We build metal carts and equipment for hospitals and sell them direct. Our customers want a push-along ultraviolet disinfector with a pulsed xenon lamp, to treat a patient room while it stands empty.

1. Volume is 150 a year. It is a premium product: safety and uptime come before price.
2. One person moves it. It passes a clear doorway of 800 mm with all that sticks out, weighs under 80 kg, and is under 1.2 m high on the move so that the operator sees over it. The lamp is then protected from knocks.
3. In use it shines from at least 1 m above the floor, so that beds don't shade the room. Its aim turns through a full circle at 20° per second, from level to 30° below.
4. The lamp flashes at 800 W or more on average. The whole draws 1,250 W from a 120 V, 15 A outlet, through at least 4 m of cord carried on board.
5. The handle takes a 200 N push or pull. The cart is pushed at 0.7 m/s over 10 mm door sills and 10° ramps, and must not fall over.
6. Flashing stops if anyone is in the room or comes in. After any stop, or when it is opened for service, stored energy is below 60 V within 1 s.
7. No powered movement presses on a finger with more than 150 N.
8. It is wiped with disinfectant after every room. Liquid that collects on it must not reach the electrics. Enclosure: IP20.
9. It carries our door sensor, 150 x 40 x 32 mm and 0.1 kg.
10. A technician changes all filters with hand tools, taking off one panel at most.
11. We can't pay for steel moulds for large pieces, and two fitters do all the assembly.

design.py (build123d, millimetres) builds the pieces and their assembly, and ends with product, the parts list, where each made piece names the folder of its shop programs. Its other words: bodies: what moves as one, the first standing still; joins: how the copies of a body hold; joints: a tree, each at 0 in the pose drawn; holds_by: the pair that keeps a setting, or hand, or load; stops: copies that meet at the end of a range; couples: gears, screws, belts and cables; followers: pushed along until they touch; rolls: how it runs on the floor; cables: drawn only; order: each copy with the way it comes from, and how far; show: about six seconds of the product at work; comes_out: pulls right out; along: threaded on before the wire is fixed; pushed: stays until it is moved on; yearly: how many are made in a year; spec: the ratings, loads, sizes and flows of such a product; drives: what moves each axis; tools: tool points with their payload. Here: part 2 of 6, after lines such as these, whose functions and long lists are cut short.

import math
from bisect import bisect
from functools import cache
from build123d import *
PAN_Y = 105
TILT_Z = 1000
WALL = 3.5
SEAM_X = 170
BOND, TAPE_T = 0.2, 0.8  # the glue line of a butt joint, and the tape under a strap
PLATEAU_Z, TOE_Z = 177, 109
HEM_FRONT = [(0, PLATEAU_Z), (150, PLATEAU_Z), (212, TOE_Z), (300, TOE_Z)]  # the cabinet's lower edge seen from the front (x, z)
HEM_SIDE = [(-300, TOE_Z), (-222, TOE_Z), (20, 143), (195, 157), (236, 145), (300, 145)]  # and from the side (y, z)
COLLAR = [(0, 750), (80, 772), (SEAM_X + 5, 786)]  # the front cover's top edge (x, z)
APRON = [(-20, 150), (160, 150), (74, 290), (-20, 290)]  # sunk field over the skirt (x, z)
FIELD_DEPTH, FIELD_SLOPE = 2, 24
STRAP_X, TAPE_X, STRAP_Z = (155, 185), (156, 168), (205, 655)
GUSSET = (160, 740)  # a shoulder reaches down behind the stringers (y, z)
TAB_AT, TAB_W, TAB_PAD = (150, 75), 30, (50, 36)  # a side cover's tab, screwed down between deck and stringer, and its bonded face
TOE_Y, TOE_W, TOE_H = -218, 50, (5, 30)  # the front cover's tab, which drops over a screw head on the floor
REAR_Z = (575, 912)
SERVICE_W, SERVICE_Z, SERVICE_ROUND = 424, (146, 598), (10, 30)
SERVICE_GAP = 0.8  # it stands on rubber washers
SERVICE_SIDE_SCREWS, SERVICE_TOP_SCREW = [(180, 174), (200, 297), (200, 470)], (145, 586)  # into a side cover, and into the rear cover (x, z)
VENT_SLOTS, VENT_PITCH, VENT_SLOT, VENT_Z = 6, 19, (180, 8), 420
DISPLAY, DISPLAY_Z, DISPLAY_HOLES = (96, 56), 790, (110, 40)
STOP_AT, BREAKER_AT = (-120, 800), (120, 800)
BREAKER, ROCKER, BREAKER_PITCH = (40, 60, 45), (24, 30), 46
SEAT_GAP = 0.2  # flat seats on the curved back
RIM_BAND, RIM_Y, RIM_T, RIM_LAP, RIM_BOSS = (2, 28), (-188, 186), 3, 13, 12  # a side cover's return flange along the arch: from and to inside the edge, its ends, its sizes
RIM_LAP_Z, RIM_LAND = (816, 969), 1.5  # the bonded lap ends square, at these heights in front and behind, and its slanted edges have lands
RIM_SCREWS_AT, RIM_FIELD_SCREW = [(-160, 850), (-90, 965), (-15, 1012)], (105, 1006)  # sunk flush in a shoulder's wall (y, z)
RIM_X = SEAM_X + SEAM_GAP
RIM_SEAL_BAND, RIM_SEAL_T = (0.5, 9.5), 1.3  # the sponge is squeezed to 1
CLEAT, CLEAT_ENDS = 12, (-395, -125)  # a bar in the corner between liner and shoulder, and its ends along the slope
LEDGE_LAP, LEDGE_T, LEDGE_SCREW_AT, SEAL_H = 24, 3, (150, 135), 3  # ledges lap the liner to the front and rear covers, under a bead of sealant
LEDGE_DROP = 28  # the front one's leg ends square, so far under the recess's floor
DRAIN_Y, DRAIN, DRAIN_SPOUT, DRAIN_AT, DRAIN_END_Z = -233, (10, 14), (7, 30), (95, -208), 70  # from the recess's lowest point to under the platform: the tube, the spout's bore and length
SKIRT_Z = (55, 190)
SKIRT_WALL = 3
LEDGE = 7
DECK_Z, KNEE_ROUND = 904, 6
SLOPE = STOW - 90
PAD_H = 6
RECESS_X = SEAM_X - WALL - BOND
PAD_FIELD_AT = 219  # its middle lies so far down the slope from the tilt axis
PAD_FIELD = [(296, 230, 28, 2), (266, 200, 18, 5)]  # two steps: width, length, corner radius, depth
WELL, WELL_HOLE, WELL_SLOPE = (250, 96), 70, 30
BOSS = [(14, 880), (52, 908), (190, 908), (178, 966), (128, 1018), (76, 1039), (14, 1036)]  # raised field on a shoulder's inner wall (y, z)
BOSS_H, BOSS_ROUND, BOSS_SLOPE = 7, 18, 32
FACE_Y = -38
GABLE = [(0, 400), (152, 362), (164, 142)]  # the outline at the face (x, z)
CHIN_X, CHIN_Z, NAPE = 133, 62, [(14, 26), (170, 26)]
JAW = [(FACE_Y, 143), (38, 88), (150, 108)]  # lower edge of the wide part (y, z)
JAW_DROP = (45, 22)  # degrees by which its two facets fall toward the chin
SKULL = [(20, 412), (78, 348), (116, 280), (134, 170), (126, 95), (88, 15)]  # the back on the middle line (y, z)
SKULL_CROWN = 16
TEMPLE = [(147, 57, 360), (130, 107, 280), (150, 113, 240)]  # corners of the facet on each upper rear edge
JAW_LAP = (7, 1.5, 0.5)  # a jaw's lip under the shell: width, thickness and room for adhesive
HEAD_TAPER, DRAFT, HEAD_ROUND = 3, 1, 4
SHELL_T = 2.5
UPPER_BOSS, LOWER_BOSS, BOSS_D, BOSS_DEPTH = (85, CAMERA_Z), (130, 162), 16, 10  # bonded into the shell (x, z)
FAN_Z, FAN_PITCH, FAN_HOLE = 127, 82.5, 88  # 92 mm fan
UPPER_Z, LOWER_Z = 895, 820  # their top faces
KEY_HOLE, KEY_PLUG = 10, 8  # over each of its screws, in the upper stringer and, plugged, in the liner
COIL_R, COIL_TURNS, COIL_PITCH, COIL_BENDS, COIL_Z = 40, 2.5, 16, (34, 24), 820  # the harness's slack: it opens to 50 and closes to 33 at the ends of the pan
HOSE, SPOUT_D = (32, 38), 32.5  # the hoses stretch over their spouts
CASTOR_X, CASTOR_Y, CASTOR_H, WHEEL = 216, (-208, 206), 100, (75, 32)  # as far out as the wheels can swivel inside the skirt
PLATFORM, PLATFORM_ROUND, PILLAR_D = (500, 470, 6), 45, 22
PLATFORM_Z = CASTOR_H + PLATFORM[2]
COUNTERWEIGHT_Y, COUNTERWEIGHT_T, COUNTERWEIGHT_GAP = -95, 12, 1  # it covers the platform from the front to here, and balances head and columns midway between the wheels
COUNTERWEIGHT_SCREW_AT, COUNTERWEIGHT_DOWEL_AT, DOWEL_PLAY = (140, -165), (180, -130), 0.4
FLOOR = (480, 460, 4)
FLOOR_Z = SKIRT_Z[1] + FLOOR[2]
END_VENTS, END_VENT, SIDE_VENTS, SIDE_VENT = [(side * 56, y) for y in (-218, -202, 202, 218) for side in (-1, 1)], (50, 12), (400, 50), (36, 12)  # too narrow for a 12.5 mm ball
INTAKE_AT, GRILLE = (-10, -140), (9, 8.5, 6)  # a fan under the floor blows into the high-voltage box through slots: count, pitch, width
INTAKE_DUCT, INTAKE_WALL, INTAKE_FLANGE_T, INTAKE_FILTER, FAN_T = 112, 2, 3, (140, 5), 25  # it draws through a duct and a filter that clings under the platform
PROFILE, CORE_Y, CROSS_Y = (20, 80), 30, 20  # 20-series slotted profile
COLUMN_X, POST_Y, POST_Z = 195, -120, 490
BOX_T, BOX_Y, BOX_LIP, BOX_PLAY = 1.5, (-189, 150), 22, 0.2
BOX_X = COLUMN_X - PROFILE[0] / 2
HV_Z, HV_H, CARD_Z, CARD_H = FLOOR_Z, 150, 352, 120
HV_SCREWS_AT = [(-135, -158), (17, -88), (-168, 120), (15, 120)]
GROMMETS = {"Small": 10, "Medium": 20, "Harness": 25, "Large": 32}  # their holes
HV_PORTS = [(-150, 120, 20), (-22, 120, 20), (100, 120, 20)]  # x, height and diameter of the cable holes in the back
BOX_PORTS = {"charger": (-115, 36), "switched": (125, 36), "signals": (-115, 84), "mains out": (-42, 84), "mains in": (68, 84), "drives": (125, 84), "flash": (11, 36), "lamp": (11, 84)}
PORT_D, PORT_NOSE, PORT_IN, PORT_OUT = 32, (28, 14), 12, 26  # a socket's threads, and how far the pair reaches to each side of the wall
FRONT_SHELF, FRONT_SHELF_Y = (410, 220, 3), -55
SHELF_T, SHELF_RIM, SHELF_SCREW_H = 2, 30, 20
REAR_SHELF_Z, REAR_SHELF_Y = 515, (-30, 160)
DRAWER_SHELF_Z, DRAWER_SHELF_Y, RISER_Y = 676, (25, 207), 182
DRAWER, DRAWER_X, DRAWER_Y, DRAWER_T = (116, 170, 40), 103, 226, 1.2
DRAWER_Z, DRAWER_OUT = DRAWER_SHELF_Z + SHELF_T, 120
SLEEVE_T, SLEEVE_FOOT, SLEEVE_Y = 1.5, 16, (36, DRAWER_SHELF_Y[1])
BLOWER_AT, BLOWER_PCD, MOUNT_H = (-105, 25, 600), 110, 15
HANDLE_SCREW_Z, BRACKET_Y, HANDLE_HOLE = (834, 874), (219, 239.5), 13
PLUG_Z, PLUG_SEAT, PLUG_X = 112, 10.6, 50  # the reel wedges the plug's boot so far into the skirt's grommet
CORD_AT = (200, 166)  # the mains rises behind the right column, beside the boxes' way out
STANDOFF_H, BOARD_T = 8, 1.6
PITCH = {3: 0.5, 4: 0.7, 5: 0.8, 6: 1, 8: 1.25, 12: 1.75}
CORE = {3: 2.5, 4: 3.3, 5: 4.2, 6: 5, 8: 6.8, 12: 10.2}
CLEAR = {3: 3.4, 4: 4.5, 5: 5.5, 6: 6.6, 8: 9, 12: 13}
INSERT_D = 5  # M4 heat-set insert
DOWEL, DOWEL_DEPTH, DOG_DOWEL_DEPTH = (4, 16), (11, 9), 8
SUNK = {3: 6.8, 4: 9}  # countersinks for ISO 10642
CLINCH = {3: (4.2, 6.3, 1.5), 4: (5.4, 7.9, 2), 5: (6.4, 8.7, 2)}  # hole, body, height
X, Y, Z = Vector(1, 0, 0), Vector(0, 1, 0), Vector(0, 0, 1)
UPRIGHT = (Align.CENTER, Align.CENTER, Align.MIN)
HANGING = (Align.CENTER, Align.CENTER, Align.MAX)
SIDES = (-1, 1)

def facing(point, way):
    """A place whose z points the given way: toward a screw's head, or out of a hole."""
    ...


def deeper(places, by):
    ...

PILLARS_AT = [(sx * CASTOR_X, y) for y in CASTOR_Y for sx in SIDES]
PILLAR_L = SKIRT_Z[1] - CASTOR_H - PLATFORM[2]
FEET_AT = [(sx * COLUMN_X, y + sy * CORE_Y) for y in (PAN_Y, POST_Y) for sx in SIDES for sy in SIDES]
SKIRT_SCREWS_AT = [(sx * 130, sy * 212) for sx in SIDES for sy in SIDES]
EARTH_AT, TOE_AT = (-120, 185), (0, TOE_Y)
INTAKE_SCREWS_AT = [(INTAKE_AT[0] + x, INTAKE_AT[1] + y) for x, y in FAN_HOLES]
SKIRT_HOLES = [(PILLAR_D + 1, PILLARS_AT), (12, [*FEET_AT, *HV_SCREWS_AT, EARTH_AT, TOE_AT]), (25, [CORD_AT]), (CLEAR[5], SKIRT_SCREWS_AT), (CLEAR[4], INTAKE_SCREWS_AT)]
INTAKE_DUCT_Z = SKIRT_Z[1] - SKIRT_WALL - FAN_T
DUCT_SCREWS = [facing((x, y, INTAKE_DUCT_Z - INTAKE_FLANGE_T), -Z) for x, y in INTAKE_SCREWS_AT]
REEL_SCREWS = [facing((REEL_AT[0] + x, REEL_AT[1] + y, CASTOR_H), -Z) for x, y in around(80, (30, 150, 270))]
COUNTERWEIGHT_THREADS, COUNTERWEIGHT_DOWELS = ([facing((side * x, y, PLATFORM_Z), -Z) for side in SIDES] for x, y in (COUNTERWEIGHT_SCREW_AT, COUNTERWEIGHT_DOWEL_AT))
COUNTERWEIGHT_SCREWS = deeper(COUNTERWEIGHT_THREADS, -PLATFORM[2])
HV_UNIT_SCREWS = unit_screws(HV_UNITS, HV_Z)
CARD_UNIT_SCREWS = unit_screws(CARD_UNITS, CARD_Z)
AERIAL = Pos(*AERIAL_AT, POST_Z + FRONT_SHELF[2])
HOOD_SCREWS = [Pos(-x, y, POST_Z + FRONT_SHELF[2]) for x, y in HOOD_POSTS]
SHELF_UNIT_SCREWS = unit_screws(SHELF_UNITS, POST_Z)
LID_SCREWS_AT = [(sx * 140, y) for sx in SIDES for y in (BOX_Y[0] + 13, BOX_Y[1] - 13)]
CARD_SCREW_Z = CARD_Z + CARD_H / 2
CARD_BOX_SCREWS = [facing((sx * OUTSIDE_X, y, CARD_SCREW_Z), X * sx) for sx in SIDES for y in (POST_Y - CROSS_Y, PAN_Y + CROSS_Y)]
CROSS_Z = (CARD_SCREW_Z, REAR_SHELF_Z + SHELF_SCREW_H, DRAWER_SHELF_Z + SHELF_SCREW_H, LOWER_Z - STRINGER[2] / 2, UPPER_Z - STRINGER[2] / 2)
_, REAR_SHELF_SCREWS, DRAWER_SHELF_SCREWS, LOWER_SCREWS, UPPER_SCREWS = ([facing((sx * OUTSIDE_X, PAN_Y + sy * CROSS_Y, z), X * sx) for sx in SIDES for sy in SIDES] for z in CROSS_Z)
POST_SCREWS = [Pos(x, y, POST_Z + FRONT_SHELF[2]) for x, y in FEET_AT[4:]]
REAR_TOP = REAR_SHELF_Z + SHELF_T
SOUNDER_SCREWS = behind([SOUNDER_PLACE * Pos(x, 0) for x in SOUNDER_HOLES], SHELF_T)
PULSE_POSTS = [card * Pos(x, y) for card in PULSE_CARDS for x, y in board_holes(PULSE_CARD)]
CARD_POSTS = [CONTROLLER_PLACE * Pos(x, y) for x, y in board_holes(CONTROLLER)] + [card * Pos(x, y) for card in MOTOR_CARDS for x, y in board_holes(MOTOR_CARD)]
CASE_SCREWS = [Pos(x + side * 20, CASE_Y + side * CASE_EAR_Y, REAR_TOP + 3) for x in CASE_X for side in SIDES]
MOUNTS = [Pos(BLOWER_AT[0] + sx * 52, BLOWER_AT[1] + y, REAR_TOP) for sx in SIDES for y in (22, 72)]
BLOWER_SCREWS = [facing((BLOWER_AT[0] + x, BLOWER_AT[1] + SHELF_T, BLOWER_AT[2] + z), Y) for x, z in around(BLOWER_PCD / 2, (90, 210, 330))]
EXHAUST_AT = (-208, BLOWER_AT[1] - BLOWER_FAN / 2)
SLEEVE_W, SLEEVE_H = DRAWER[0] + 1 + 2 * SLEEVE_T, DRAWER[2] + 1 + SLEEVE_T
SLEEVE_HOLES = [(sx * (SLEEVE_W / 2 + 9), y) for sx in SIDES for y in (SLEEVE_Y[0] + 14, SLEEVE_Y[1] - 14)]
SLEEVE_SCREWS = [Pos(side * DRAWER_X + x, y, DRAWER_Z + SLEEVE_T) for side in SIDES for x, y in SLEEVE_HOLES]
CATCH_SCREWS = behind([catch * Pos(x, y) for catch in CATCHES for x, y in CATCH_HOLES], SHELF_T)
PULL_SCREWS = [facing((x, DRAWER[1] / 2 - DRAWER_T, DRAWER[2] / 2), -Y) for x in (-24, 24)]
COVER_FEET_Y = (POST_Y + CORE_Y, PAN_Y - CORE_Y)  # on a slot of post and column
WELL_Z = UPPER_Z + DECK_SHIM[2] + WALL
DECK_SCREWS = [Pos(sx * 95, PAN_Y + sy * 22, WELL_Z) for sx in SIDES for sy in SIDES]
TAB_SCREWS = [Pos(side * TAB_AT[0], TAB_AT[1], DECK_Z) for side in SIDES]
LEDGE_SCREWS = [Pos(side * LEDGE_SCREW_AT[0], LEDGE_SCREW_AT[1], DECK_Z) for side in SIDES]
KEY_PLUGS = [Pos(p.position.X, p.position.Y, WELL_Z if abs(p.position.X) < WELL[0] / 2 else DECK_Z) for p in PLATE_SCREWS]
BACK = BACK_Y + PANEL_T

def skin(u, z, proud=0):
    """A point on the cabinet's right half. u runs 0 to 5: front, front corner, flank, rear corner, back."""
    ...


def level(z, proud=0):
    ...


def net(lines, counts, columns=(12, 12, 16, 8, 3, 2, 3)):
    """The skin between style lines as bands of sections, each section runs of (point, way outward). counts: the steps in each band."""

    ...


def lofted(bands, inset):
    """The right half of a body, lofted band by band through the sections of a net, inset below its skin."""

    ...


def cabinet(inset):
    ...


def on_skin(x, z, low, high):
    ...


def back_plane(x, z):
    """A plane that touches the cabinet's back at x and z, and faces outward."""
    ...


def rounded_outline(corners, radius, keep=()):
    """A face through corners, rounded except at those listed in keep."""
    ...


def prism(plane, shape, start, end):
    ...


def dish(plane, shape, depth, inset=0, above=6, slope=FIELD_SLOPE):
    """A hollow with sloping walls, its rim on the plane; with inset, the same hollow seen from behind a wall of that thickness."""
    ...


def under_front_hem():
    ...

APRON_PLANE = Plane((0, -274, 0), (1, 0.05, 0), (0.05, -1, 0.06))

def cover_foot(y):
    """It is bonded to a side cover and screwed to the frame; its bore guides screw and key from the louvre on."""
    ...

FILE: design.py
def make_front_foot():
    return cover_foot(COVER_FEET_Y[0])


def make_rear_foot():
    return cover_foot(COVER_FEET_Y[1])


@cache
def make_right_tab():  # it carries the cover's weight on the column
    (x, y), (wide, high) = TAB_AT, TAB_PAD
    with BuildPart() as tab:
        with Locations((x - 10, y, UPPER_Z)):
            Box(130, TAB_W, DECK_Z - WALL - BOND - UPPER_Z, align=(Align.MIN, Align.CENTER, Align.MIN))
        with Locations((skin(2.5, UPPER_Z + high).X - 12, y, UPPER_Z)):
            Box(50, wide, high, align=(Align.MIN, Align.CENTER, Align.MIN))
        add(cabinet(WALL + BOND), mode=Mode.INTERSECT)
        add(bores([TAB_SCREWS[1]], CLEAR[6], 10), mode=Mode.SUBTRACT)
    return tab.part


def make_left_tab():
    with BuildPart() as tab:
        add(make_right_tab())
        mirror(about=Plane.YZ, mode=Mode.REPLACE)
    return tab.part


def both_halves(half):
    with BuildPart() as body:
        add(half)
        mirror(about=Plane.YZ)
    return body.part


@cache
def front_body(inset):
    """The cabinet's front with its sunk apron."""
    with BuildPart() as body:
        add(cabinet(inset))
        add(dish(APRON_PLANE, rounded_outline(APRON, 18, keep=(0, 1, 3)), 7, inset).cut(cabinet(inset + FIELD_DEPTH)), mode=Mode.SUBTRACT)
        with Locations((0, -150, 100)):
            Box(400, 300, 720, align=(Align.CENTER, Align.MAX, Align.MIN), mode=Mode.INTERSECT)
    return both_halves(body.part)


def front_outline():
    edge = SEAM_X + 5
    with BuildSketch() as outline:
        with BuildLine():
            ThreePointArc(*COLLAR)
            Polyline(COLLAR[-1], (edge, TOE_Z + 10), (0, TOE_Z + 10), COLLAR[0])
        make_face()
        mirror(about=Plane.YZ)
        fillet(outline.vertices().filter_by(lambda v: abs(v.X) < 1 and v.Y > 700), 6)
        add(under_front_hem(), mode=Mode.SUBTRACT)
        Rectangle(2 * (SEAM_X - BOND), 2000, mode=Mode.INTERSECT)
    return outline.sketch


def make_front_cover():
    with BuildPart() as cover:
        add(front_body(0))
        add(prism(Plane.XZ, front_outline(), 160, 300), mode=Mode.INTERSECT)
        add(front_body(WALL), mode=Mode.SUBTRACT)
    return cover.part


def make_front_tab():
    with BuildPart() as half:
        for reach, high in zip((TOE_Y + 12, skin(0, FLOOR_Z).Y + 16), TOE_H):
            with Locations((0, reach, FLOOR_Z + 0.5)):
                Box(TOE_W, 80, high, align=(Align.CENTER, Align.MAX, Align.MIN))
        add(cabinet(WALL + FIELD_DEPTH + BOND), mode=Mode.INTERSECT)
    with BuildPart() as tab:
        add(both_halves(half.part))
        with Locations((*TOE_AT, FLOOR_Z + 0.5)):
            Cone(6, 4.5, 1.5, align=UPRIGHT, mode=Mode.SUBTRACT)
            Cylinder(4.5, TOE_H[0], align=UPRIGHT, mode=Mode.SUBTRACT)
    return tab.part


def seam_lap(inset, thickness, span):
    """A band along the inside of the front seam."""
    with BuildPart() as band:
        add(cabinet(inset))
        with Locations((span[0], -150, STRAP_Z[0])):
            Box(span[1] - span[0], 150, STRAP_Z[1] - STRAP_Z[0], align=(Align.MIN, Align.MAX, Align.MIN), mode=Mode.INTERSECT)
        add(cabinet(inset + thickness), mode=Mode.SUBTRACT)
    return band.part


@cache
def make_right_tape():
    return seam_lap(WALL, TAPE_T, TAPE_X)


def make_left_tape():
    return make_right_tape().mirror(Plane.YZ)


@cache
def make_right_strap():  # taped to the front cover; the side cover slides over it
    return seam_lap(WALL + TAPE_T, WALL, STRAP_X)


def make_left_strap():
    with BuildPart() as strap:
        add(make_right_strap())
        mirror(about=Plane.YZ, mode=Mode.REPLACE)
    return strap.part


@cache
def back_body(inset):
    with BuildPart() as body:
        add(cabinet(inset))
        with Locations((0, 160, 100)):
            Box(440, 200, 840, align=(Align.CENTER, Align.MIN, Align.MIN), mode=Mode.INTERSECT)
    return both_halves(body.part)


def rear_outline():
    with BuildSketch() as outline:
        with Locations((0, sum(REAR_Z) / 2)):
            Rectangle(2 * (SEAM_X - BOND), REAR_Z[1] - REAR_Z[0])
        with Locations(*((side * DRAWER_X, DRAWER_Z + DRAWER[2] / 2) for side in (-1, 1))):
            RectangleRounded(DRAWER[0] + 6, DRAWER[2] + 6, 4, mode=Mode.SUBTRACT)
        with Locations((0, DISPLAY_Z)):
            RectangleRounded(*DISPLAY, 4, mode=Mode.SUBTRACT)
        with Locations(STOP_AT):
            Circle(22.5 / 2, mode=Mode.SUBTRACT)  # 22 mm control, IEC 60947-5-1
        with Locations(BREAKER_AT):
            RectangleRounded(ROCKER[0] + 2, ROCKER[1] + 2, 4, mode=Mode.SUBTRACT)
    return outline.sketch


DISPLAY_PLANE = back_plane(0, DISPLAY_Z)
DISPLAY_FEET = [back_plane(sx * DISPLAY_HOLES[0] / 2, DISPLAY_Z + sz * DISPLAY_HOLES[1] / 2).offset(SEAT_GAP).location for sx in SIDES for sz in SIDES]
BREAKER_FEET = [back_plane(BREAKER_AT[0], BREAKER_AT[1] + side * BREAKER_PITCH / 2).offset(SEAT_GAP).location for side in SIDES]
SERVICE_TOP_SCREWS = [back_plane(side * SERVICE_TOP_SCREW[0], SERVICE_TOP_SCREW[1]) for side in SIDES]
SERVICE_SCREWS = [*(back_plane(side * x, z) for side in SIDES for x, z in SERVICE_SIDE_SCREWS), *SERVICE_TOP_SCREWS]


def make_rear_cover():
    with BuildPart() as cover:
        add(back_body(0))
        add(prism(Plane.XZ, rear_outline(), -300, -170), mode=Mode.INTERSECT)
        add(back_body(WALL), mode=Mode.SUBTRACT)
        with Locations(*DISPLAY_FEET):
            Cylinder(CLEAR[3] / 2, 12, mode=Mode.SUBTRACT)
        with Locations(*BREAKER_FEET):
            Cylinder(CLEAR[4] / 2, 12, mode=Mode.SUBTRACT)
        with Locations(*SERVICE_TOP_SCREWS):
            Cylinder(INSERT_D / 2, 12, mode=Mode.SUBTRACT)
    return cover.part


def service_outline():
    with BuildSketch() as outline:
        with Locations((0, sum(SERVICE_Z) / 2)):
            Rectangle(SERVICE_W, SERVICE_Z[1] - SERVICE_Z[0])
        fillet(outline.vertices().group_by(Axis.Y)[-1], SERVICE_ROUND[1])
        fillet(outline.vertices().group_by(Axis.Y)[0], SERVICE_ROUND[0])
        with Locations((0, VENT_Z)), GridLocations(0, VENT_PITCH, 1, VENT_SLOTS):
            SlotOverall(*VENT_SLOT, mode=Mode.SUBTRACT)
    return outline.sketch


def make_service_panel():
    with BuildPart() as panel:
        add(back_body(-WALL - SERVICE_GAP))
        add(prism(Plane.XZ, service_outline(), -300, -170), mode=Mode.INTERSECT)
        add(back_body(-SERVICE_GAP), mode=Mode.SUBTRACT)
        with Locations(*SERVICE_SCREWS):
            Cylinder(CLEAR[4] / 2, 20, mode=Mode.SUBTRACT)
    return panel.part


def hem_height(point):
    """The height of the cabinet's lower edge at a point, its corners eased."""

    def along(line, at):
        k = min(max(bisect([p[0] for p in line], at) - 1, 0), len(line) - 2)
        return line[k][1] + (line[k + 1][1] - line[k][1]) * (at - line[k][0]) / (line[k + 1][0] - line[k][0])

    eased = lambda line, at: sum(along(line, at + d) for d in range(-16, 17, 2)) / 17
    return eased(HEM_SIDE, point.Y) + (eased(HEM_FRONT, point.X) - TOE_Z) * (point.Y < 0)


@cache
def skirt_net():
    ledge = lambda rise, proud: lambda u: (hem_height(skin(u, 150)) + rise, proud)
    return net([level(SKIRT_Z[0] - 10), ledge(-2.5 * LEDGE - 1, 0), ledge(-1, -LEDGE), level(SKIRT_Z[1] + 6, -LEDGE - 2)], (3, 1, 3), (26, 14, 20, 10, 3, 2, 3))


@cache
def skirt_body(inset):
    with BuildPart() as body:
        add(both_halves(lofted(skirt_net(), inset)))
        split(bisect_by=Plane.XY.offset(SKIRT_Z[1] - inset), keep=Keep.BOTTOM)
    return body.part


def air_ways():
    """The vents, the drain tube's hole and the fan's opening, alike in the floor and in the skirt under it."""
    with BuildSketch() as ways:
        with Locations(*END_VENTS):
            SlotOverall(*END_VENT)
        with GridLocations(*SIDE_VENTS, 2, 2):
            SlotOverall(*SIDE_VENT, rotation=90)
        with Locations(DRAIN_AT):
            Circle(DRAIN[1] / 2 + 1)
        with Locations(INTAKE_AT):
            Circle(FAN_HOLE / 2)
    return ways.sketch


CORD_EXIT = back_plane(PLUG_X, PLUG_Z).location


def make_skirt():
    with BuildPart() as skirt:
        add(skirt_body(0))
        split(bisect_by=Plane.XY.offset(SKIRT_Z[0]))
        add(skirt_body(SKIRT_WALL), mode=Mode.SUBTRACT)
        for d, spots in SKIRT_HOLES:
            with Locations(*((x, y, SKIRT_Z[1]) for x, y in spots)):
                Hole(d / 2, 2 * SKIRT_WALL)
        add(prism(Plane.XY, air_ways(), SKIRT_Z[1] - 2 * SKIRT_WALL, FLOOR_Z), mode=Mode.SUBTRACT)
        with Locations(CORD_EXIT):
            Cylinder(GROMMETS["Medium"] / 2, 20, mode=Mode.SUBTRACT)
    return skirt.part


# The recess's floor lies one pad's height under the stowed face. Its x is the robot's, its y runs up the slope.
SLOPE_PLANE = Plane((0, PAN_Y, TILT_Z), (1, 0, 0), (0, -math.sin(math.radians(SLOPE)), math.cos(math.radians(SLOPE)))).offset(FACE_Y - PAD_H)
WELL_PLANE = Plane((0, PAN_Y, DECK_Z))


def slope_z(y, inset=0):
    return SLOPE_PLANE.origin.Z + (y - SLOPE_PLANE.origin.Y) * math.tan(math.radians(SLOPE)) - inset / math.cos(math.radians(SLOPE))


def floor_profile(inset, bottom=600):
    """The side view of all that lies under the recess's floor and deck."""
    knee = SLOPE_PLANE.origin.Y + (DECK_Z - inset - slope_z(SLOPE_PLANE.origin.Y, inset)) / math.tan(math.radians(SLOPE))
    return rounded_outline([(-270, slope_z(-270, inset)), (knee, DECK_Z - inset), (240, DECK_Z - inset), (240, bottom), (-270, bottom)], KNEE_ROUND - inset, keep=(0, 2, 3, 4))


@cache
def liner_body(inset):
    with BuildPart() as body:
        add(prism(Plane.YZ, floor_profile(inset), -190, 190))
        field = SLOPE_PLANE.shift_origin(SLOPE_PLANE.from_local_coords((0, -PAD_FIELD_AT)))
        for wide, long, radius, depth in PAD_FIELD:
            add(dish(field, rounded_outline([(sx * wide / 2, sy * long / 2) for sx, sy in ((-1, -1), (1, -1), (1, 1), (-1, 1))], radius), depth, inset, 1), mode=Mode.SUBTRACT)
        add(dish(WELL_PLANE, rounded_outline([(sx * WELL[0] / 2, sy * WELL[1] / 2) for sx, sy in ((-1, -1), (1, -1), (1, 1), (-1, 1))], 14), DECK_Z - WELL_Z, inset, 1, WELL_SLOPE), mode=Mode.SUBTRACT)
    return body.part


@cache
def liner_edges():
    """Seen from above, the right halves of the liner's front and rear edges: they end a millimetre inside the covers."""
    front, rear = [], []
    for x in (0, 60, 110, 140, RECESS_X - BOND):
        y = -230
        for _ in range(4):
            here, out = on_skin(x, slope_z(y), 0, 1.9)
            y = here.Y - (WALL + 1) / out.Y
        front.append((x, y))
        here, out = on_skin(x, DECK_Z, 3.2, 5)
        rear.insert(0, (x, here.Y - (WALL + 1) / out.Y))
    return front, rear


def liner_outline():
    front, rear = liner_edges()
    with BuildSketch() as outline:
        with BuildLine():
            Polyline(*front, *rear, close=True)
        make_face()
        mirror(about=Plane.YZ)
    return outline.sketch


DRAIN_MOUTH = Pos(0, DRAIN_Y, round(slope_z(DRAIN_Y)) + 5)
SPOUT_END_Z = round(slope_z(DRAIN_Y)) - DRAIN_SPOUT[1]


def make_liner():
    with BuildPart() as liner:
        add(liner_body(0))
        add(prism(Plane.XY, liner_outline(), 620, DECK_Z + 10), mode=Mode.INTERSECT)
        add(liner_body(WALL), mode=Mode.SUBTRACT)
        with Locations(WELL_PLANE):
            Hole(WELL_HOLE / 2)
        with Locations(*DECK_SCREWS, *TAB_SCREWS, *LEDGE_SCREWS):
            Hole(CLEAR[5] / 2, 10)
        with Locations(*KEY_PLUGS):
            Hole(KEY_PLUG / 2, 10)
        add(bores([DRAIN_MOUTH], DRAIN_SPOUT[0], 15), mode=Mode.SUBTRACT)
    return liner.part


LAP_INSET = WALL + TAPE_T + WALL  # the free face of what laps a cover's inside


def toe_layer(top, bottom):
    """The right half of a layer along the liner's front edge, between two depths under the recess's floor."""
    front = liner_edges()[0]
    corners = [(0, -300), (front[-1][0], -300), *((x, y + LEDGE_LAP) for x, y in front[::-1])]
    with BuildSketch() as strip:
        Polygon(*((x, (y - SLOPE_PLANE.origin.Y) / math.cos(math.radians(SLOPE))) for x, y in corners), align=None)
    return prism(SLOPE_PLANE, strip.sketch, -bottom, -top)


def make_front_ledge():  # bonded under the liner and to the front cover, with the drain's spout
    under, front = WALL + BOND / 2, liner_edges()[0]
    with BuildSketch() as below:
        Polygon((0, POST_Z), (front[-1][0], POST_Z), *((x, slope_z(y) - LEDGE_DROP) for x, y in front[::-1]), align=None)
    with BuildPart() as half:
        add(toe_layer(under, LEDGE_DROP))
        add(prism(Plane.XZ, below.sketch, 150, 300), mode=Mode.SUBTRACT)
        add(cabinet(WALL + BOND), mode=Mode.INTERSECT)
        add((toe_layer(under - 1, LEDGE_DROP + 1).moved(Pos(0, 1)) & cabinet(LAP_INSET)).split(SLOPE_PLANE.offset(-under - LEDGE_T), Keep.BOTTOM), mode=Mode.SUBTRACT)
    with BuildPart() as ledge:
        add(both_halves(half.part))
        add(rod(DRAIN[0] - 0.1, SPOUT_END_Z, DRAIN_MOUTH.position.Z).moved(Pos(0, DRAIN_Y)).split(SLOPE_PLANE.offset(-under - 1), Keep.BOTTOM))
        add(bores([DRAIN_MOUTH], DRAIN_SPOUT[0], DRAIN_SPOUT[1] + 10), mode=Mode.SUBTRACT)
    return ledge.part


def make_rear_ledge():  # bonded under the liner and to the rear cover, and screwed down on the stringer
    (x, y), top, edge, front = LEDGE_SCREW_AT, DECK_Z - WALL - BOND / 2, RECESS_X - BOND, liner_edges()[1][0][1] - LEDGE_LAP
    with BuildPart() as half:
        with Locations((0, front, top)):
            Box(edge, 60, LEDGE_LAP, align=(Align.MIN, Align.MIN, Align.MAX))
        add(cabinet(LAP_INSET), mode=Mode.SUBTRACT)
        with BuildSketch(Plane.XY.offset(UPPER_Z)):
            Polygon((0, front), (edge - TAB_W, front), (edge - TAB_W, y - 12), (edge, y - 12), (edge, front + 60), (0, front + 60), align=None)
        extrude(amount=top - UPPER_Z, dir=Z)
        add(cabinet(WALL + BOND), mode=Mode.INTERSECT)
        add(bores(LEDGE_SCREWS[1:], CLEAR[6], 10), mode=Mode.SUBTRACT)
    return both_halves(half.part)


def sealant(layer):
    """A bead along the inside of a cover, over the liner's edge."""
    with BuildPart() as half:
        add(layer)
        add(cabinet(WALL), mode=Mode.INTERSECT)
        add(cabinet(LAP_INSET), mode=Mode.SUBTRACT)
    return both_halves(half.part)


def make_front_seal():
    return sealant(toe_layer(-SEAL_H, 0))


def make_rear_seal():
    with BuildPart() as layer:
        with Locations((0, BRACKET_Y[0], DECK_Z)):
            Box(RECESS_X - BOND, 40, SEAL_H, align=(Align.MIN, Align.MAX, Align.MIN))
    return sealant(layer.part)


CLEAT_L = CLEAT_ENDS[1] - CLEAT_ENDS[0]
CLEATS = [SLOPE_PLANE.location * Pos(side * (RECESS_X - (BOND + CLEAT) / 2), CLEAT_ENDS[1], -WALL - (BOND + CLEAT) / 2) * Rot(90, 0, 0) for side in SIDES]


def make_cleat():
    with BuildPart() as bar:
        Box(CLEAT, CLEAT, CLEAT_L, align=UPRIGHT)
    return bar.part


def rim(z, low, high, inset=0):
    """A point (y, z) on the seam of a side cover, or inset from it."""
    here, out = on_skin(SEAM_X, z, low, high)
    return here.Y - inset / out.Y, z


# A shoulder's edges inside the front cover, upward, and inside the rear cover, downward
FRONT_EDGE = [rim(z, 0, 2, WALL + gap) for z, gap in ((675, 2), (730, 2), (COLLAR[-1][1], 3))]
REAR_EDGE = [rim(z, 3, 5, WALL + 3) for z in (REAR_Z[1] + 1, DECK_Z - 7, 820, GUSSET[1])]


@cache
def arch_points():
    """The rim of a side cover, from the front cover's corner over the shoulder to the rear cover's."""
    top = max(z for z in range(1000, 1066) if skin(2.5, z).X > SEAM_X + 0.5)
    front_z, rear_z = COLLAR[-1][1], REAR_Z[1] + 1
    return [rim(z, 0, 2.45) for z in (front_z, 830, 880, 920, 960, 990, 1015, 1032)] + [(skin(2.5, top).Y, top + 0.6)] + [rim(z, 2.55, 5) for z in (1032, 1015, 990, 960, 935, rear_z)]


@cache
def shoulder_outline():
    """The arch, carried on inside the front and rear covers to just under the liner."""
    arch, toe, under = arch_points(), FRONT_EDGE[0], DECK_Z - WALL
    lower = [*REAR_EDGE, (GUSSET[0], GUSSET[1] + 40), (GUSSET[0], under), (52, under), (52, DECK_Z - 26), (toe[0] + 12, toe[1] - 2), *FRONT_EDGE]
    with BuildSketch() as outline:
        with BuildLine():
            Spline(*arch)
            Polyline(arch[-1], *lower, arch[0])
        make_face()
        fillet([v for v in outline.vertices() if min(math.dist((v.X, v.Y), lower[k]) for k in (0, 3, 4, 5, 6, 7, -1)) < 0.01], 3)
    return outline.sketch


@cache
def shoulder_body(inset):
    """The solid behind a shoulder's inner wall, with its raised field."""
    with BuildPart() as body:
        with Locations((RECESS_X + inset, 0, 860)):
            Box(20, 500, 440, align=(Align.MIN, Align.CENTER, Align.CENTER))
        add(dish(Plane.YZ.offset(RECESS_X), rounded_outline(BOSS, BOSS_ROUND), BOSS_H, -inset, 4, BOSS_SLOPE))
    return body.part


def rim_screws(side):
    """The places of a shoulder's screws, on the face that it turns to the recess."""
    return [facing((side * x, y, z), X * -side) for x, spots in ((RECESS_X, RIM_SCREWS_AT), (RECESS_X - BOSS_H, [RIM_FIELD_SCREW])) for y, z in spots]


RIM_SCREWS = rim_screws(-1) + rim_screws(1)
RIM_SEATS = deeper(RIM_SCREWS, WALL + BOND / 2)  # the flat of a formed wall comes out a tenth thicker


@cache
def make_right_shoulder():
    with BuildPart() as wall:
        add(shoulder_body(0))
        add(prism(Plane.YZ, shoulder_outline(), 150, SEAM_X + 2), mode=Mode.INTERSECT)
        add(shoulder_body(WALL), mode=Mode.SUBTRACT)
        with Locations(*rim_screws(1)):
            CounterSinkHole(CLEAR[4] / 2, SUNK[4] / 2, WALL + 1, counter_sink_angle=90)
    return wall.part


def make_left_shoulder():
    with BuildPart() as wall:
        add(make_right_shoulder())
        mirror(about=Plane.YZ, mode=Mode.REPLACE)
    return wall.part


def arch_band(insets):
    """A band between two distances inside the arch."""
    arch = Edge.make_spline([Vector(p) for p in arch_points()])
    outer, inner = ([arch @ (k / 24) + (arch % (k / 24)).cross(Z) * inset for k in range(25)] for inset in insets)
    with BuildSketch() as band:
        with BuildLine():
            Spline(*outer)
            Line(outer[-1], inner[-1])
            Spline(*inner[::-1])
            Line(inner[0], outer[0])
        make_face()
    return band.sketch

@cache
def rim_blank():
    """What a rim and its adhesive are cut from: a band along the arch, with a pad round each screw."""
    with BuildSketch() as outline:
        add(arch_band(RIM_BAND))
        with Locations(*RIM_SCREWS_AT, RIM_FIELD_SCREW):
            Circle(RIM_BOSS + 3)
        with Locations((sum(RIM_Y) / 2, DECK_Z)):
            Rectangle(RIM_Y[1] - RIM_Y[0], 400, mode=Mode.INTERSECT)
    with BuildPart() as blank:
        add(prism(Plane.YZ, outline.sketch, RIM_X, RIM_X + RIM_LAP))
        with Locations(*((RIM_X + RIM_T, y, z) for y, z in zip(RIM_Y, RIM_LAP_Z))):
            Box(RIM_LAP, 4 * RIM_BAND[1], 100, align=(Align.MIN, Align.CENTER, Align.MAX), mode=Mode.SUBTRACT)
    return blank.part


def rim_land(inset, x):
    """The cabinet's section at x, drawn out to both sides: it cuts a land on a rim's slanted edge."""
    with BuildPart() as land:
        extrude(section(cabinet(inset), Plane.YZ.offset(x), mode=Mode.PRIVATE), 2 * RIM_LAP, dir=X, both=True)
    return land.part


@cache
def make_right_rim():  # a return flange, bonded in the side cover; the shoulder's wall is screwed to it, and the two make a closed box
    with BuildPart() as flange:
        add(rim_blank())
        add(rim_land(WALL + TAPE_T, RIM_X + RIM_LAND), mode=Mode.INTERSECT)
        for hollow in (rim_land(LAP_INSET, RIM_X + RIM_LAP - RIM_LAND), cabinet(LAP_INSET)):
            add(hollow.split(Plane.YZ.offset(RIM_X + RIM_T)), mode=Mode.SUBTRACT)
        add([rod(RIM_BOSS, seat.position.X - RIM_X - RIM_LAP, 0).moved(seat) for seat in RIM_SEATS[4:]])
        add(cabinet(WALL + TAPE_T), mode=Mode.INTERSECT)
        add(bores(RIM_SEATS[4:], INSERT_D, BOSS_DEPTH - 1), mode=Mode.SUBTRACT)
    return flange.part


@cache
def rim_bed(side):
    """The adhesive between a rim and its cover."""
    with BuildPart() as glue:
        add(rim_blank())
        add(cabinet(WALL), mode=Mode.INTERSECT)
        add(cabinet(WALL + TAPE_T), mode=Mode.SUBTRACT)
    return glue.part if side > 0 else glue.part.mirror(Plane.YZ)


def make_left_rim():
    with BuildPart() as flange:
        add(make_right_rim())
        mirror(about=Plane.YZ, mode=Mode.REPLACE)
    return flange.part


def make_rim_seal():
    return prism(Plane.YZ, arch_band(RIM_SEAL_BAND), -RIM_SEAL_T / 2, RIM_SEAL_T / 2)


@cache
def bead(side, way):
    """The adhesive between a shoulder's edge and the cover before it (way -1) or behind it (1)."""
    edge = REAR_EDGE if way > 0 else FRONT_EDGE
    low, high = sorted((edge[0][1], edge[-1][1]))
    with BuildSketch() as band:
        with BuildLine():
            Polyline(*edge, *((y + 15 * way, z) for y, z in edge[::-1]), close=True)
        make_face()
        with Locations((0, (low + high) / 2)):
            Rectangle(600, high - low - 14, mode=Mode.INTERSECT)
    with BuildPart() as glue:
        add(prism(Plane.YZ, band.sketch, RECESS_X, RECESS_X + WALL))
        add(cabinet(WALL), mode=Mode.INTERSECT)
    return glue.part if side > 0 else glue.part.mirror(Plane.YZ)


FLANK_LEAN = (GABLE[2][0] - GABLE[1][0]) / (GABLE[1][1] - GABLE[2][1])


def gable(inset, depth=0, bottom=0):
    """The head's outline at a depth behind the face, carried on down to bottom."""
    (_, peak), (eave_x, eave_z), _ = GABLE
    narrow, lower = (inset + depth * math.tan(math.radians(angle)) for angle in (HEAD_TAPER, DRAFT))
    half = [(eave_x - narrow + FLANK_LEAN * (eave_z - z), z) for z in (bottom, eave_z - lower + inset * (peak - eave_z) / eave_x)]
    return [*half, (0, peak - lower), *((-x, z) for x, z in half[::-1])]


def jaw_plane(k, inset):
    """One of the two facets under the head's wide part, facing up."""
    (y0, z0), (y1, z1) = JAW[k:k + 2]
    return Plane((GABLE[-1][0], y0, z0), z_dir=(-math.tan(math.radians(JAW_DROP[k])), (z0 - z1) / (y1 - y0), 1)).offset(inset)


@cache
def head_body(inset, jaws=(0, 1)):
    middle = Edge.make_spline([Vector(p) for p in SKULL])
    ways = [middle % middle.param_at_point(p) for p in SKULL]
    with BuildPart() as skull:
        for x in (-180, 0, 180):
            with BuildSketch(Plane.YZ.offset(x)):
                back = [(y - inset / abs(way.Y) - SKULL_CROWN * (x != 0), z) for (y, z), way in zip(SKULL, ways)]
                with BuildLine():
                    Spline(*back)
                    Polyline(back[-1], (-70, back[-1][1]), (-70, back[0][1]), back[0])
                make_face()
        loft()
    with BuildPart() as body:
        for depth in (-10 + inset, 190):
            with BuildSketch(Plane.XZ.offset(-FACE_Y - depth)):
                Polygon(*gable(inset, depth), align=None)
        loft(ruled=True)
        add(skull.part, mode=Mode.INTERSECT)
        beside_chin = Pos(CHIN_X - inset, FACE_Y) * Rot(0, 0, DRAFT) * Box(60, 500, 500, align=(Align.MIN, Align.CENTER, Align.CENTER), mode=Mode.PRIVATE)
        for k in jaws:
            notch = beside_chin.split(jaw_plane(k, inset), Keep.BOTTOM)
            add([notch, notch.mirror(Plane.YZ)], mode=Mode.SUBTRACT)
        if inset < HEAD_ROUND:
            fillet([e for e in body.edges() if e.center().Z > GABLE[-1][1] and e.center().Y > FACE_Y], HEAD_ROUND - inset)
        a, b, c = map(Vector, TEMPLE)
        out = (c - a).cross(b - a)
        for side in SIDES:
            split(bisect_by=Plane((side * a.X, a.Y, a.Z), z_dir=(side * out.X, out.Y, out.Z)).offset(-inset), keep=Keep.BOTTOM)
    return body.part


CHIN_RIM = [(FACE_Y, CHIN_Z), *NAPE]
JAW_SEAM = [(FACE_Y, JAW[0][1] + 5), (JAW[1][0] + 3, JAW[1][1] + 3)]  # the jaws are bonded on before painting


def before_rim(rim):
    """All that lies before the face and under a rim."""
    with BuildSketch() as outline:
        Polygon((FACE_Y, 440), (-80, 440), (-80, -10), (rim[-1][0], -10), *rim[::-1], align=None)
    return prism(Plane.YZ, outline.sketch, -210, 210)


def seam_outline(gap=0):
    (y0, z0), (y1, z1) = ((y - gap, z - gap) for y, z in JAW_SEAM)
    ahead, under = y0 - 10, NAPE[0][1] - 10
    with BuildSketch() as outline:
        Polygon((ahead, z0 + (y0 - ahead) * (z0 - z1) / (y1 - y0)), (ahead, under), (y1, under), (y1, z1), align=None)
    return outline.sketch


def make_head_shell():
    with BuildPart() as shell:
        add(head_body(0))
        add(head_body(SHELL_T), mode=Mode.SUBTRACT)
        add([before_rim([(FACE_Y, NAPE[0][1]), NAPE[-1]]), prism(Plane.YZ, seam_outline(), -200, 200)], mode=Mode.SUBTRACT)
    return shell.part


@cache
def make_right_jaw():
    (wide, thick, room), (y0, z0), (y1, z1), own = JAW_LAP, *JAW_SEAM, prism(Plane.YZ, seam_outline(BOND / 2), 0, 200)
    with BuildPart() as lip:
        with BuildSketch(Plane.YZ.offset(CHIN_X + 8)):
            Polygon((y0 + wide, z1 - 3 * wide), (y1 + wide, z1 - 3 * wide), (y1 + wide, z1 + wide), (y0 + wide, z0), align=None)
        extrude(amount=40, dir=X)
        add(head_body(SHELL_T + room + thick), mode=Mode.SUBTRACT)
        add(head_body(SHELL_T + room).fuse(head_body(0) & own), mode=Mode.INTERSECT)
    with BuildPart() as jaw:
        add(head_body(0))
        add(head_body(SHELL_T), mode=Mode.SUBTRACT)
        add(own, mode=Mode.INTERSECT)
        add(before_rim(CHIN_RIM), mode=Mode.SUBTRACT)
        add(lip.part)
    return jaw.part


def make_left_jaw():
    with BuildPart() as jaw:
        add(make_right_jaw())
        mirror(about=Plane.YZ, mode=Mode.REPLACE)
    return jaw.part


@cache
def boss_seat(x, z):
    """A boss's length to the inside of the shell, and the way outward there."""
    here, out = max(head_body(SHELL_T).find_intersection_points(Axis((x, BACK, z), Y)), key=lambda hit: hit[0].Y)
    return round(here.Y - BACK - BOND, 1), out


def boss_mitre(spot):
    return round(boss_seat(*spot)[1].get_angle(Y), 1)


def boss_places(spot):
    out = boss_seat(*spot)[1]
    return [Plane((side * spot[0], BACK, spot[1]), (side * out.X, 0, out.Z), Y).location for side in SIDES]


BOSS_HOLE = facing((0, 0, 0), -Z)


def shell_boss(spot):
    long = boss_seat(*spot)[0]
    with BuildPart() as boss:
        Cylinder(BOSS_D / 2, long + BOSS_D, align=UPRIGHT)
        split(bisect_by=Plane(Pos(0, 0, long) * Rot(0, boss_mitre(spot), 0)), keep=Keep.BOTTOM)
        add(bores([BOSS_HOLE], INSERT_D, BOSS_DEPTH), mode=Mode.SUBTRACT)
    return boss.part


def make_upper_boss():
    return shell_boss(UPPER_BOSS)


def make_lower_boss():
    return shell_boss(LOWER_BOSS)


def bores(places, d, depth):
    """Plain holes, to be subtracted."""
    with BuildPart() as holes:
        with Locations(*deeper(places, -0.01)):
            Cylinder(d / 2, depth + 0.01, align=HANGING)
    return holes.part


def tapped(places, d, depth):
    """Blind metric threads with the drilled hole beyond them, to be subtracted."""
    with BuildPart() as holes:
        add(bores(places, d, depth))
        add(bores(places, CORE[d], depth + 3 * PITCH[d]))
    return holes.part


def folded(plane, corners, t, start, end):
    """A strip of sheet bent along corners, which lie in the middle of its thickness; the inside radius is 1.5 thicknesses."""
    middle = [Vector(corner) for corner in corners]
    ways = [(b - a).normalized() for a, b in zip(middle, middle[1:])]
    turns = list(zip([ways[0], *ways], [*ways, ways[-1]]))
    faces = {side: [p + Z.cross(a + b) * (side * t / 2 / (1 + a.dot(b))) for p, (a, b) in zip(middle, turns)] for side in SIDES}
    with BuildPart() as strip:
        with BuildSketch(plane.offset(start)) as section:
            with BuildLine():
                Polyline(*faces[-1], *faces[1][::-1], close=True)
            make_face()
            for side in SIDES:
                for p, (a, b) in list(zip(faces[side], turns))[1:-1]:
                    fillet(section.vertices().sort_by_distance(p)[0], 1.5 * t if side * a.cross(b).Z > 0 else 2.5 * t)
        extrude(amount=end - start, dir=plane.z_dir)
    return strip.part


def turned(profile, axis):
    """A solid of revolution; the profile is (radius, along the axis)."""
    with BuildPart() as solid:
        with BuildSketch(Plane((0, 0, 0), *((Y, -Z) if axis == Axis.X else (X, -Y)))):
            with BuildLine():
                Polyline(*profile, close=True)
            make_face()
        revolve(axis=axis)
    return solid.part


def make_platform():
    with BuildPart() as plate:
        with BuildSketch(Plane.XY.offset(CASTOR_H)):
            RectangleRounded(*PLATFORM[:2], PLATFORM_ROUND)
            with Locations(*PILLARS_AT):
                Circle(CLEAR[12] / 2, mode=Mode.SUBTRACT)
            with Locations(INTAKE_AT):
                RectangleRounded(INTAKE_DUCT + 1, INTAKE_DUCT + 1, 8, mode=Mode.SUBTRACT)
            with Locations(DRAIN_AT):
                Circle(DRAIN[1] / 2 + 1, mode=Mode.SUBTRACT)
        extrude(amount=PLATFORM[2])
        add(bores(REEL_SCREWS, CLEAR[5], PLATFORM[2] + 1), mode=Mode.SUBTRACT)
        add(bores(COUNTERWEIGHT_SCREWS, CLEAR[8], PLATFORM[2] + 1), mode=Mode.SUBTRACT)
        add(bores(deeper(COUNTERWEIGHT_DOWELS, -PLATFORM[2]), DOWEL[0] + DOWEL_PLAY, PLATFORM[2] + 1), mode=Mode.SUBTRACT)
    return plate.part


def counterweight_outline():
    with BuildSketch() as outline:
        RectangleRounded(*PLATFORM[:2], PLATFORM_ROUND)
        split(bisect_by=Plane.XZ.offset(-COUNTERWEIGHT_Y))
        with Locations(INTAKE_AT):
            RectangleRounded(INTAKE_DUCT + 2 * COUNTERWEIGHT_GAP, INTAKE_DUCT + 2 * COUNTERWEIGHT_GAP, 8, mode=Mode.SUBTRACT)
        fillet(outline.vertices().group_by(Axis.Y)[-1], 6)
        with Locations(*PILLARS_AT[:2]):
            Circle(PILLAR_D / 2 + COUNTERWEIGHT_GAP, mode=Mode.SUBTRACT)
        with Locations(DRAIN_AT):
            Circle(DRAIN[1] / 2 + COUNTERWEIGHT_GAP, mode=Mode.SUBTRACT)
    return outline.sketch


def make_counterweight():
    with BuildPart() as plate:
        with BuildSketch(Plane.XY.offset(PLATFORM_Z)):
            add(counterweight_outline())
        extrude(amount=COUNTERWEIGHT_T)
        add(bores(COUNTERWEIGHT_THREADS, 8, COUNTERWEIGHT_T + 1), mode=Mode.SUBTRACT)
        add(bores(COUNTERWEIGHT_DOWELS, DOWEL[0], COUNTERWEIGHT_T + 1), mode=Mode.SUBTRACT)
    return plate.part


def make_intake_duct():
    with BuildPart() as duct:
        with BuildSketch(Plane.XY.offset(CASTOR_H)):
            with Locations(INTAKE_AT):
                RectangleRounded(INTAKE_DUCT, INTAKE_DUCT, 8)
        extrude(amount=INTAKE_DUCT_Z - CASTOR_H)
        with BuildSketch(Plane.XY.offset(CASTOR_H)):
            with Locations(INTAKE_AT):
                RectangleRounded(INTAKE_DUCT - 2 * INTAKE_WALL, INTAKE_DUCT - 2 * INTAKE_WALL, 8 - INTAKE_WALL)
        extrude(amount=INTAKE_DUCT_Z - INTAKE_FLANGE_T - CASTOR_H, mode=Mode.SUBTRACT)
        add(bores([Pos(*INTAKE_AT, INTAKE_DUCT_Z)], FAN_HOLE, INTAKE_FLANGE_T + 1), mode=Mode.SUBTRACT)
        add(bores(DUCT_SCREWS, CLEAR[4], INTAKE_FLANGE_T + 1), mode=Mode.SUBTRACT)
    return duct.part


PILLAR_ENDS = [(facing((0, 0, 0), -Z), 12, 26), (Pos(0, 0, PILLAR_L), 8, 20)]


def make_pillar():
    r = PILLAR_D / 2
    with BuildPart() as pillar:
        add(turned([(0, 0), (r - 0.5, 0), (r, 0.5), (r, PILLAR_L - 0.5), (r - 0.5, PILLAR_L), (0, PILLAR_L)], Axis.Z))
        for place, d, depth in PILLAR_ENDS:
            add(tapped([place], d, depth), mode=Mode.SUBTRACT)
    return pillar.part


def make_floor():
    with BuildPart() as floor:
        with BuildSketch(Plane.XY.offset(SKIRT_Z[1])):
            RectangleRounded(*FLOOR[:2], 36)
            heads = [(p.position.X, p.position.Y) for p in HV_UNIT_SCREWS]
            for d, spots in ((CLEAR[8], PILLARS_AT), (CLEAR[5], FEET_AT), (CLINCH[5][0], [*SKIRT_SCREWS_AT, *HV_SCREWS_AT, EARTH_AT, TOE_AT]), (12, [*heads, *INTAKE_SCREWS_AT]), (GROMMETS["Medium"], [CORD_AT])):
                with Locations(*spots):
                    Circle(d / 2, mode=Mode.SUBTRACT)
            add(air_ways(), mode=Mode.SUBTRACT)
        extrude(amount=FLOOR[2])
    return floor.part


def profile_section():
    """A 20 x 80 profile with 6 mm slots and four cores for M5."""
    slot = [(-3.1, 1), (-3.1, -1.8), (-5.5, -1.8), (-5.5, -3.4), (-2.9, -6), (2.9, -6), (5.5, -3.4), (5.5, -1.8), (3.1, -1.8), (3.1, 1)]
    void = [(8.2, 2.9), (6, 2.9), (2.9, 6)]
    void = [*void, *((-x, y) for x, y in void[::-1])]
    cells = [PROFILE[0] * (k - 1.5) for k in range(4)]
    with BuildSketch() as section:
        RectangleRounded(*PROFILE, 1.5)
        with Locations(*(Pos(side * PROFILE[0] / 2, y) * Rot(0, 0, -90 * side) for side in SIDES for y in cells), Pos(0, PROFILE[1] / 2), Pos(0, -PROFILE[1] / 2) * Rot(0, 0, 180)):
            Polygon(*slot, align=None, mode=Mode.SUBTRACT)
        with GridLocations(0, PROFILE[0], 1, 3):
            Polygon(*void, *((-x, -y) for x, y in void), align=None, mode=Mode.SUBTRACT)
        with GridLocations(0, PROFILE[0], 1, 4):
            Circle(CORE[5] / 2, mode=Mode.SUBTRACT)
    return section.sketch


COLUMN_L, POST_L, CORE_THREAD = UPPER_Z - FLOOR_Z, POST_Z - FLOOR_Z, 18
COLUMN_CORES = [facing((0, side * CORE_Y, 0), -Z) for side in SIDES]
POST_CORES = [*COLUMN_CORES, *(Pos(0, side * CORE_Y, POST_L) for side in SIDES)]
COLUMN_HOLES = [facing((PROFILE[0] / 2, side * CROSS_Y, z - FLOOR_Z), X) for z in CROSS_Z for side in SIDES][1:]
POST_HOLES = [facing((PROFILE[0] / 2, -CROSS_Y, CARD_SCREW_Z - FLOOR_Z), X)]


def upright(length, cores, holes):
    with BuildPart() as bar:
        extrude(profile_section(), length, dir=Z)
        add(bores(cores, 5, CORE_THREAD), mode=Mode.SUBTRACT)
        add(bores(holes, CLEAR[5], PROFILE[0] + 1), mode=Mode.SUBTRACT)
    return bar.part


def make_column():
    return upright(COLUMN_L, COLUMN_CORES, COLUMN_HOLES)


def make_post():
    return upright(POST_L, POST_CORES, POST_HOLES)


def tray(z, height, fields, ports, holes):
    """The floor, front and back of a box, with lips for its lid. fields: the front's vents as (x, height, width, slots)."""
    (front, back), half, top = BOX_Y, BOX_T / 2, z + height - 1.5 * BOX_T
    with BuildPart() as part:
        corners = [(front + BOX_LIP, top), (front + half, top), (front + half, z + half), (back - half, z + half), (back - half, top), (back - BOX_LIP, top)]
        add(folded(Plane.YZ, corners, BOX_T, 4 - BOX_X, BOX_X - 4))
        with BuildSketch(Plane.XZ.offset(-front)):
            for x, up, width, count in fields:
                with Locations((x, z + up)), GridLocations(0, 10, 1, count):
                    SlotOverall(width, 4)
        extrude(amount=-BOX_T, mode=Mode.SUBTRACT)
        for x, up, d in ports:
            add(bores([facing((x, back, z + up), Y)], d, 3), mode=Mode.SUBTRACT)
        add(bores([Pos(x, y, top + half) for x, y in LID_SCREWS_AT], CLINCH[4][0], 3), mode=Mode.SUBTRACT)
        for places, d in holes:
            add(bores(places, d, 3), mode=Mode.SUBTRACT)
    return part.part


def lid(z, height, nuts=()):
    """The top and sides of a box, vented between post and column."""
    x, top = BOX_X - BOX_PLAY - BOX_T / 2, z + height - BOX_T / 2
    with BuildPart() as part:
        add(folded(Plane.XZ, [(-x, z + 1), (-x, top), (x, top), (x, z + 1)], BOX_T, -BOX_Y[1], -BOX_Y[0]))
        with BuildSketch(Plane.YZ):
            with Locations((-8, z + height / 2)), GridLocations(64, 10, 2, height // 10 - 4):
                SlotOverall(56, 4)
        extrude(amount=BOX_X + 1, both=True, mode=Mode.SUBTRACT)
        add(bores([Pos(x, y, z + height) for x, y in LID_SCREWS_AT], CLEAR[4], 3), mode=Mode.SUBTRACT)
        if nuts:
            add(bores(deeper(nuts, PROFILE[0]), CLINCH[5][0], 3), mode=Mode.SUBTRACT)
    return part.part


HV_SCREWS = [Pos(x, y, HV_Z + BOX_T) for x, y in HV_SCREWS_AT]


def make_hv_tray():
    count, pitch, wide = GRILLE
    with BuildPart() as part:
        add(tray(HV_Z, HV_H, [(x, HV_H / 2, 100, 11) for x in (-116, 0, 116)], HV_PORTS, [(HV_UNIT_SCREWS[:1], CLEAR[6]), (HV_UNIT_SCREWS[1:], CLEAR[4]), (HV_SCREWS, CLEAR[5])]))
        with BuildSketch(Plane.XY.offset(HV_Z)):
            for y in (pitch * (k - count // 2) for k in range(count)):
                with Locations((INTAKE_AT[0], INTAKE_AT[1] + y)):
                    SlotOverall(round(math.sqrt(FAN_HOLE ** 2 - 4 * y * y)) - 4, wide)
        extrude(amount=BOX_T, mode=Mode.SUBTRACT)
    return part.part


def make_hv_lid():
    return lid(HV_Z, HV_H)


def make_card_tray():
    return tray(CARD_Z, CARD_H, [(-116, 60, 86, 9), (0, 60, 86, 9), (110, 38, 86, 4)], [(x, up, PORT_D + 0.4) for x, up in BOX_PORTS.values()], [(CARD_UNIT_SCREWS, CLEAR[4]), (deeper(PULSE_POSTS, STANDOFF_H - BOX_T), CLINCH[3][0])])


def make_card_lid():
    return lid(CARD_Z, CARD_H, CARD_BOX_SCREWS)


def make_front_shelf():
    with BuildPart() as shelf:
        with BuildSketch(Plane.XY.offset(POST_Z)):
            with Locations((0, FRONT_SHELF_Y)):
                RectangleRounded(*FRONT_SHELF[:2], 8)
            with Locations(EXHAUST_AT):
                Circle(HOSE[1] / 2 + 4, mode=Mode.SUBTRACT)
        extrude(amount=FRONT_SHELF[2])
        add(bores(POST_SCREWS, CLEAR[5], 4), mode=Mode.SUBTRACT)
        add(bores([*SHELF_UNIT_SCREWS, *HOOD_SCREWS], CLEAR[4], 4), mode=Mode.SUBTRACT)
        add(bores([AERIAL], CLEAR[6], 4), mode=Mode.SUBTRACT)
    return shelf.part


def shelf(z, span, screws, holes):
    """A shelf between the columns, its ends turned up."""
    x, low = BOX_X - SHELF_T / 2, z + SHELF_T / 2
    with BuildPart() as part:
        add(folded(Plane.XZ, [(-x, z + SHELF_RIM), (-x, low), (x, low), (x, z + SHELF_RIM)], SHELF_T, -span[1], -span[0]))
        add(bores(deeper(screws, PROFILE[0]), CLINCH[5][0], 3), mode=Mode.SUBTRACT)
        for places, d in holes:
            add(bores([Pos(p.position.X, p.position.Y, z + SHELF_T) for p in places], d, 3), mode=Mode.SUBTRACT)
    return part.part


def make_rear_shelf():
    return shelf(REAR_SHELF_Z, REAR_SHELF_Y, REAR_SHELF_SCREWS, [([*MOUNTS, *SOUNDER_SCREWS], CLEAR[4]), ([*CARD_POSTS, *CASE_SCREWS], CLINCH[3][0])])


RISERS = [(Pos(0, y, DRAWER_Z), GROMMETS[size]) for y, size in ((PAN_Y + COIL_R, "Harness"), (RISER_Y, "Large"))]


def make_drawer_shelf():
    return shelf(DRAWER_SHELF_Z, DRAWER_SHELF_Y, DRAWER_SHELF_SCREWS, [(SLEEVE_SCREWS, CLINCH[3][0]), (CATCH_SCREWS, CLEAR[3]), ([Pos(0, PAN_Y)], 44), *(([place], d) for place, d in RISERS)])


def make_drawer_sleeve():  # shut at its inner end, so that a hand finds no way in when the drawer is out
    x, low, top = (SLEEVE_W - SLEEVE_T) / 2, SLEEVE_T / 2, SLEEVE_H - SLEEVE_T / 2
    foot = SLEEVE_W / 2 + SLEEVE_FOOT - 1
    with BuildPart() as sleeve:
        add(folded(Plane.XZ, [(-foot, low), (-x, low), (-x, top), (x, top), (x, low), (foot, low)], SLEEVE_T, -SLEEVE_Y[1], -SLEEVE_Y[0] - 4))
        add(folded(Plane.YZ, [(SLEEVE_Y[0] + low, 1), (SLEEVE_Y[0] + low, top), (SLEEVE_Y[0] + 20, top)], SLEEVE_T, 4 - x, x - 4))
        add(bores([Pos(x, y, SLEEVE_T) for x, y in SLEEVE_HOLES], CLEAR[3], 2), mode=Mode.SUBTRACT)
    return sleeve.part


def make_drawer():
    (wide, long, high), half = DRAWER, DRAWER_T / 2
    with BuildPart() as drawer:
        for plane, across, along in ((Plane.XZ, wide / 2 - half, long / 2 - 4), (Plane.YZ, long / 2 - half, wide / 2 - 4)):
            add(folded(plane, [(-across, high), (-across, half), (across, half), (across, high)], DRAWER_T, -along, along))
        add(bores(PULL_SCREWS, CLEAR[3], 2), mode=Mode.SUBTRACT)
    return drawer.part


def make_blower_bracket():
    x, y, z = BLOWER_AT
    low = REAR_TOP + MOUNT_H + SHELF_T / 2
    with BuildPart() as bracket:
        add(folded(Plane.YZ, [(y + SHELF_T / 2, z + 65), (y + SHELF_T / 2, low), (y + 84, low)], SHELF_T, x - 64, x + 64))
        add(bores([facing((x, y + SHELF_T, z), Y)], 88, 3), mode=Mode.SUBTRACT)
        add(bores(BLOWER_SCREWS, CLEAR[4], 3), mode=Mode.SUBTRACT)
        add(bores(deeper(MOUNTS, -MOUNT_H - SHELF_T), CLEAR[4], 3), mode=Mode.SUBTRACT)
    return bracket.part
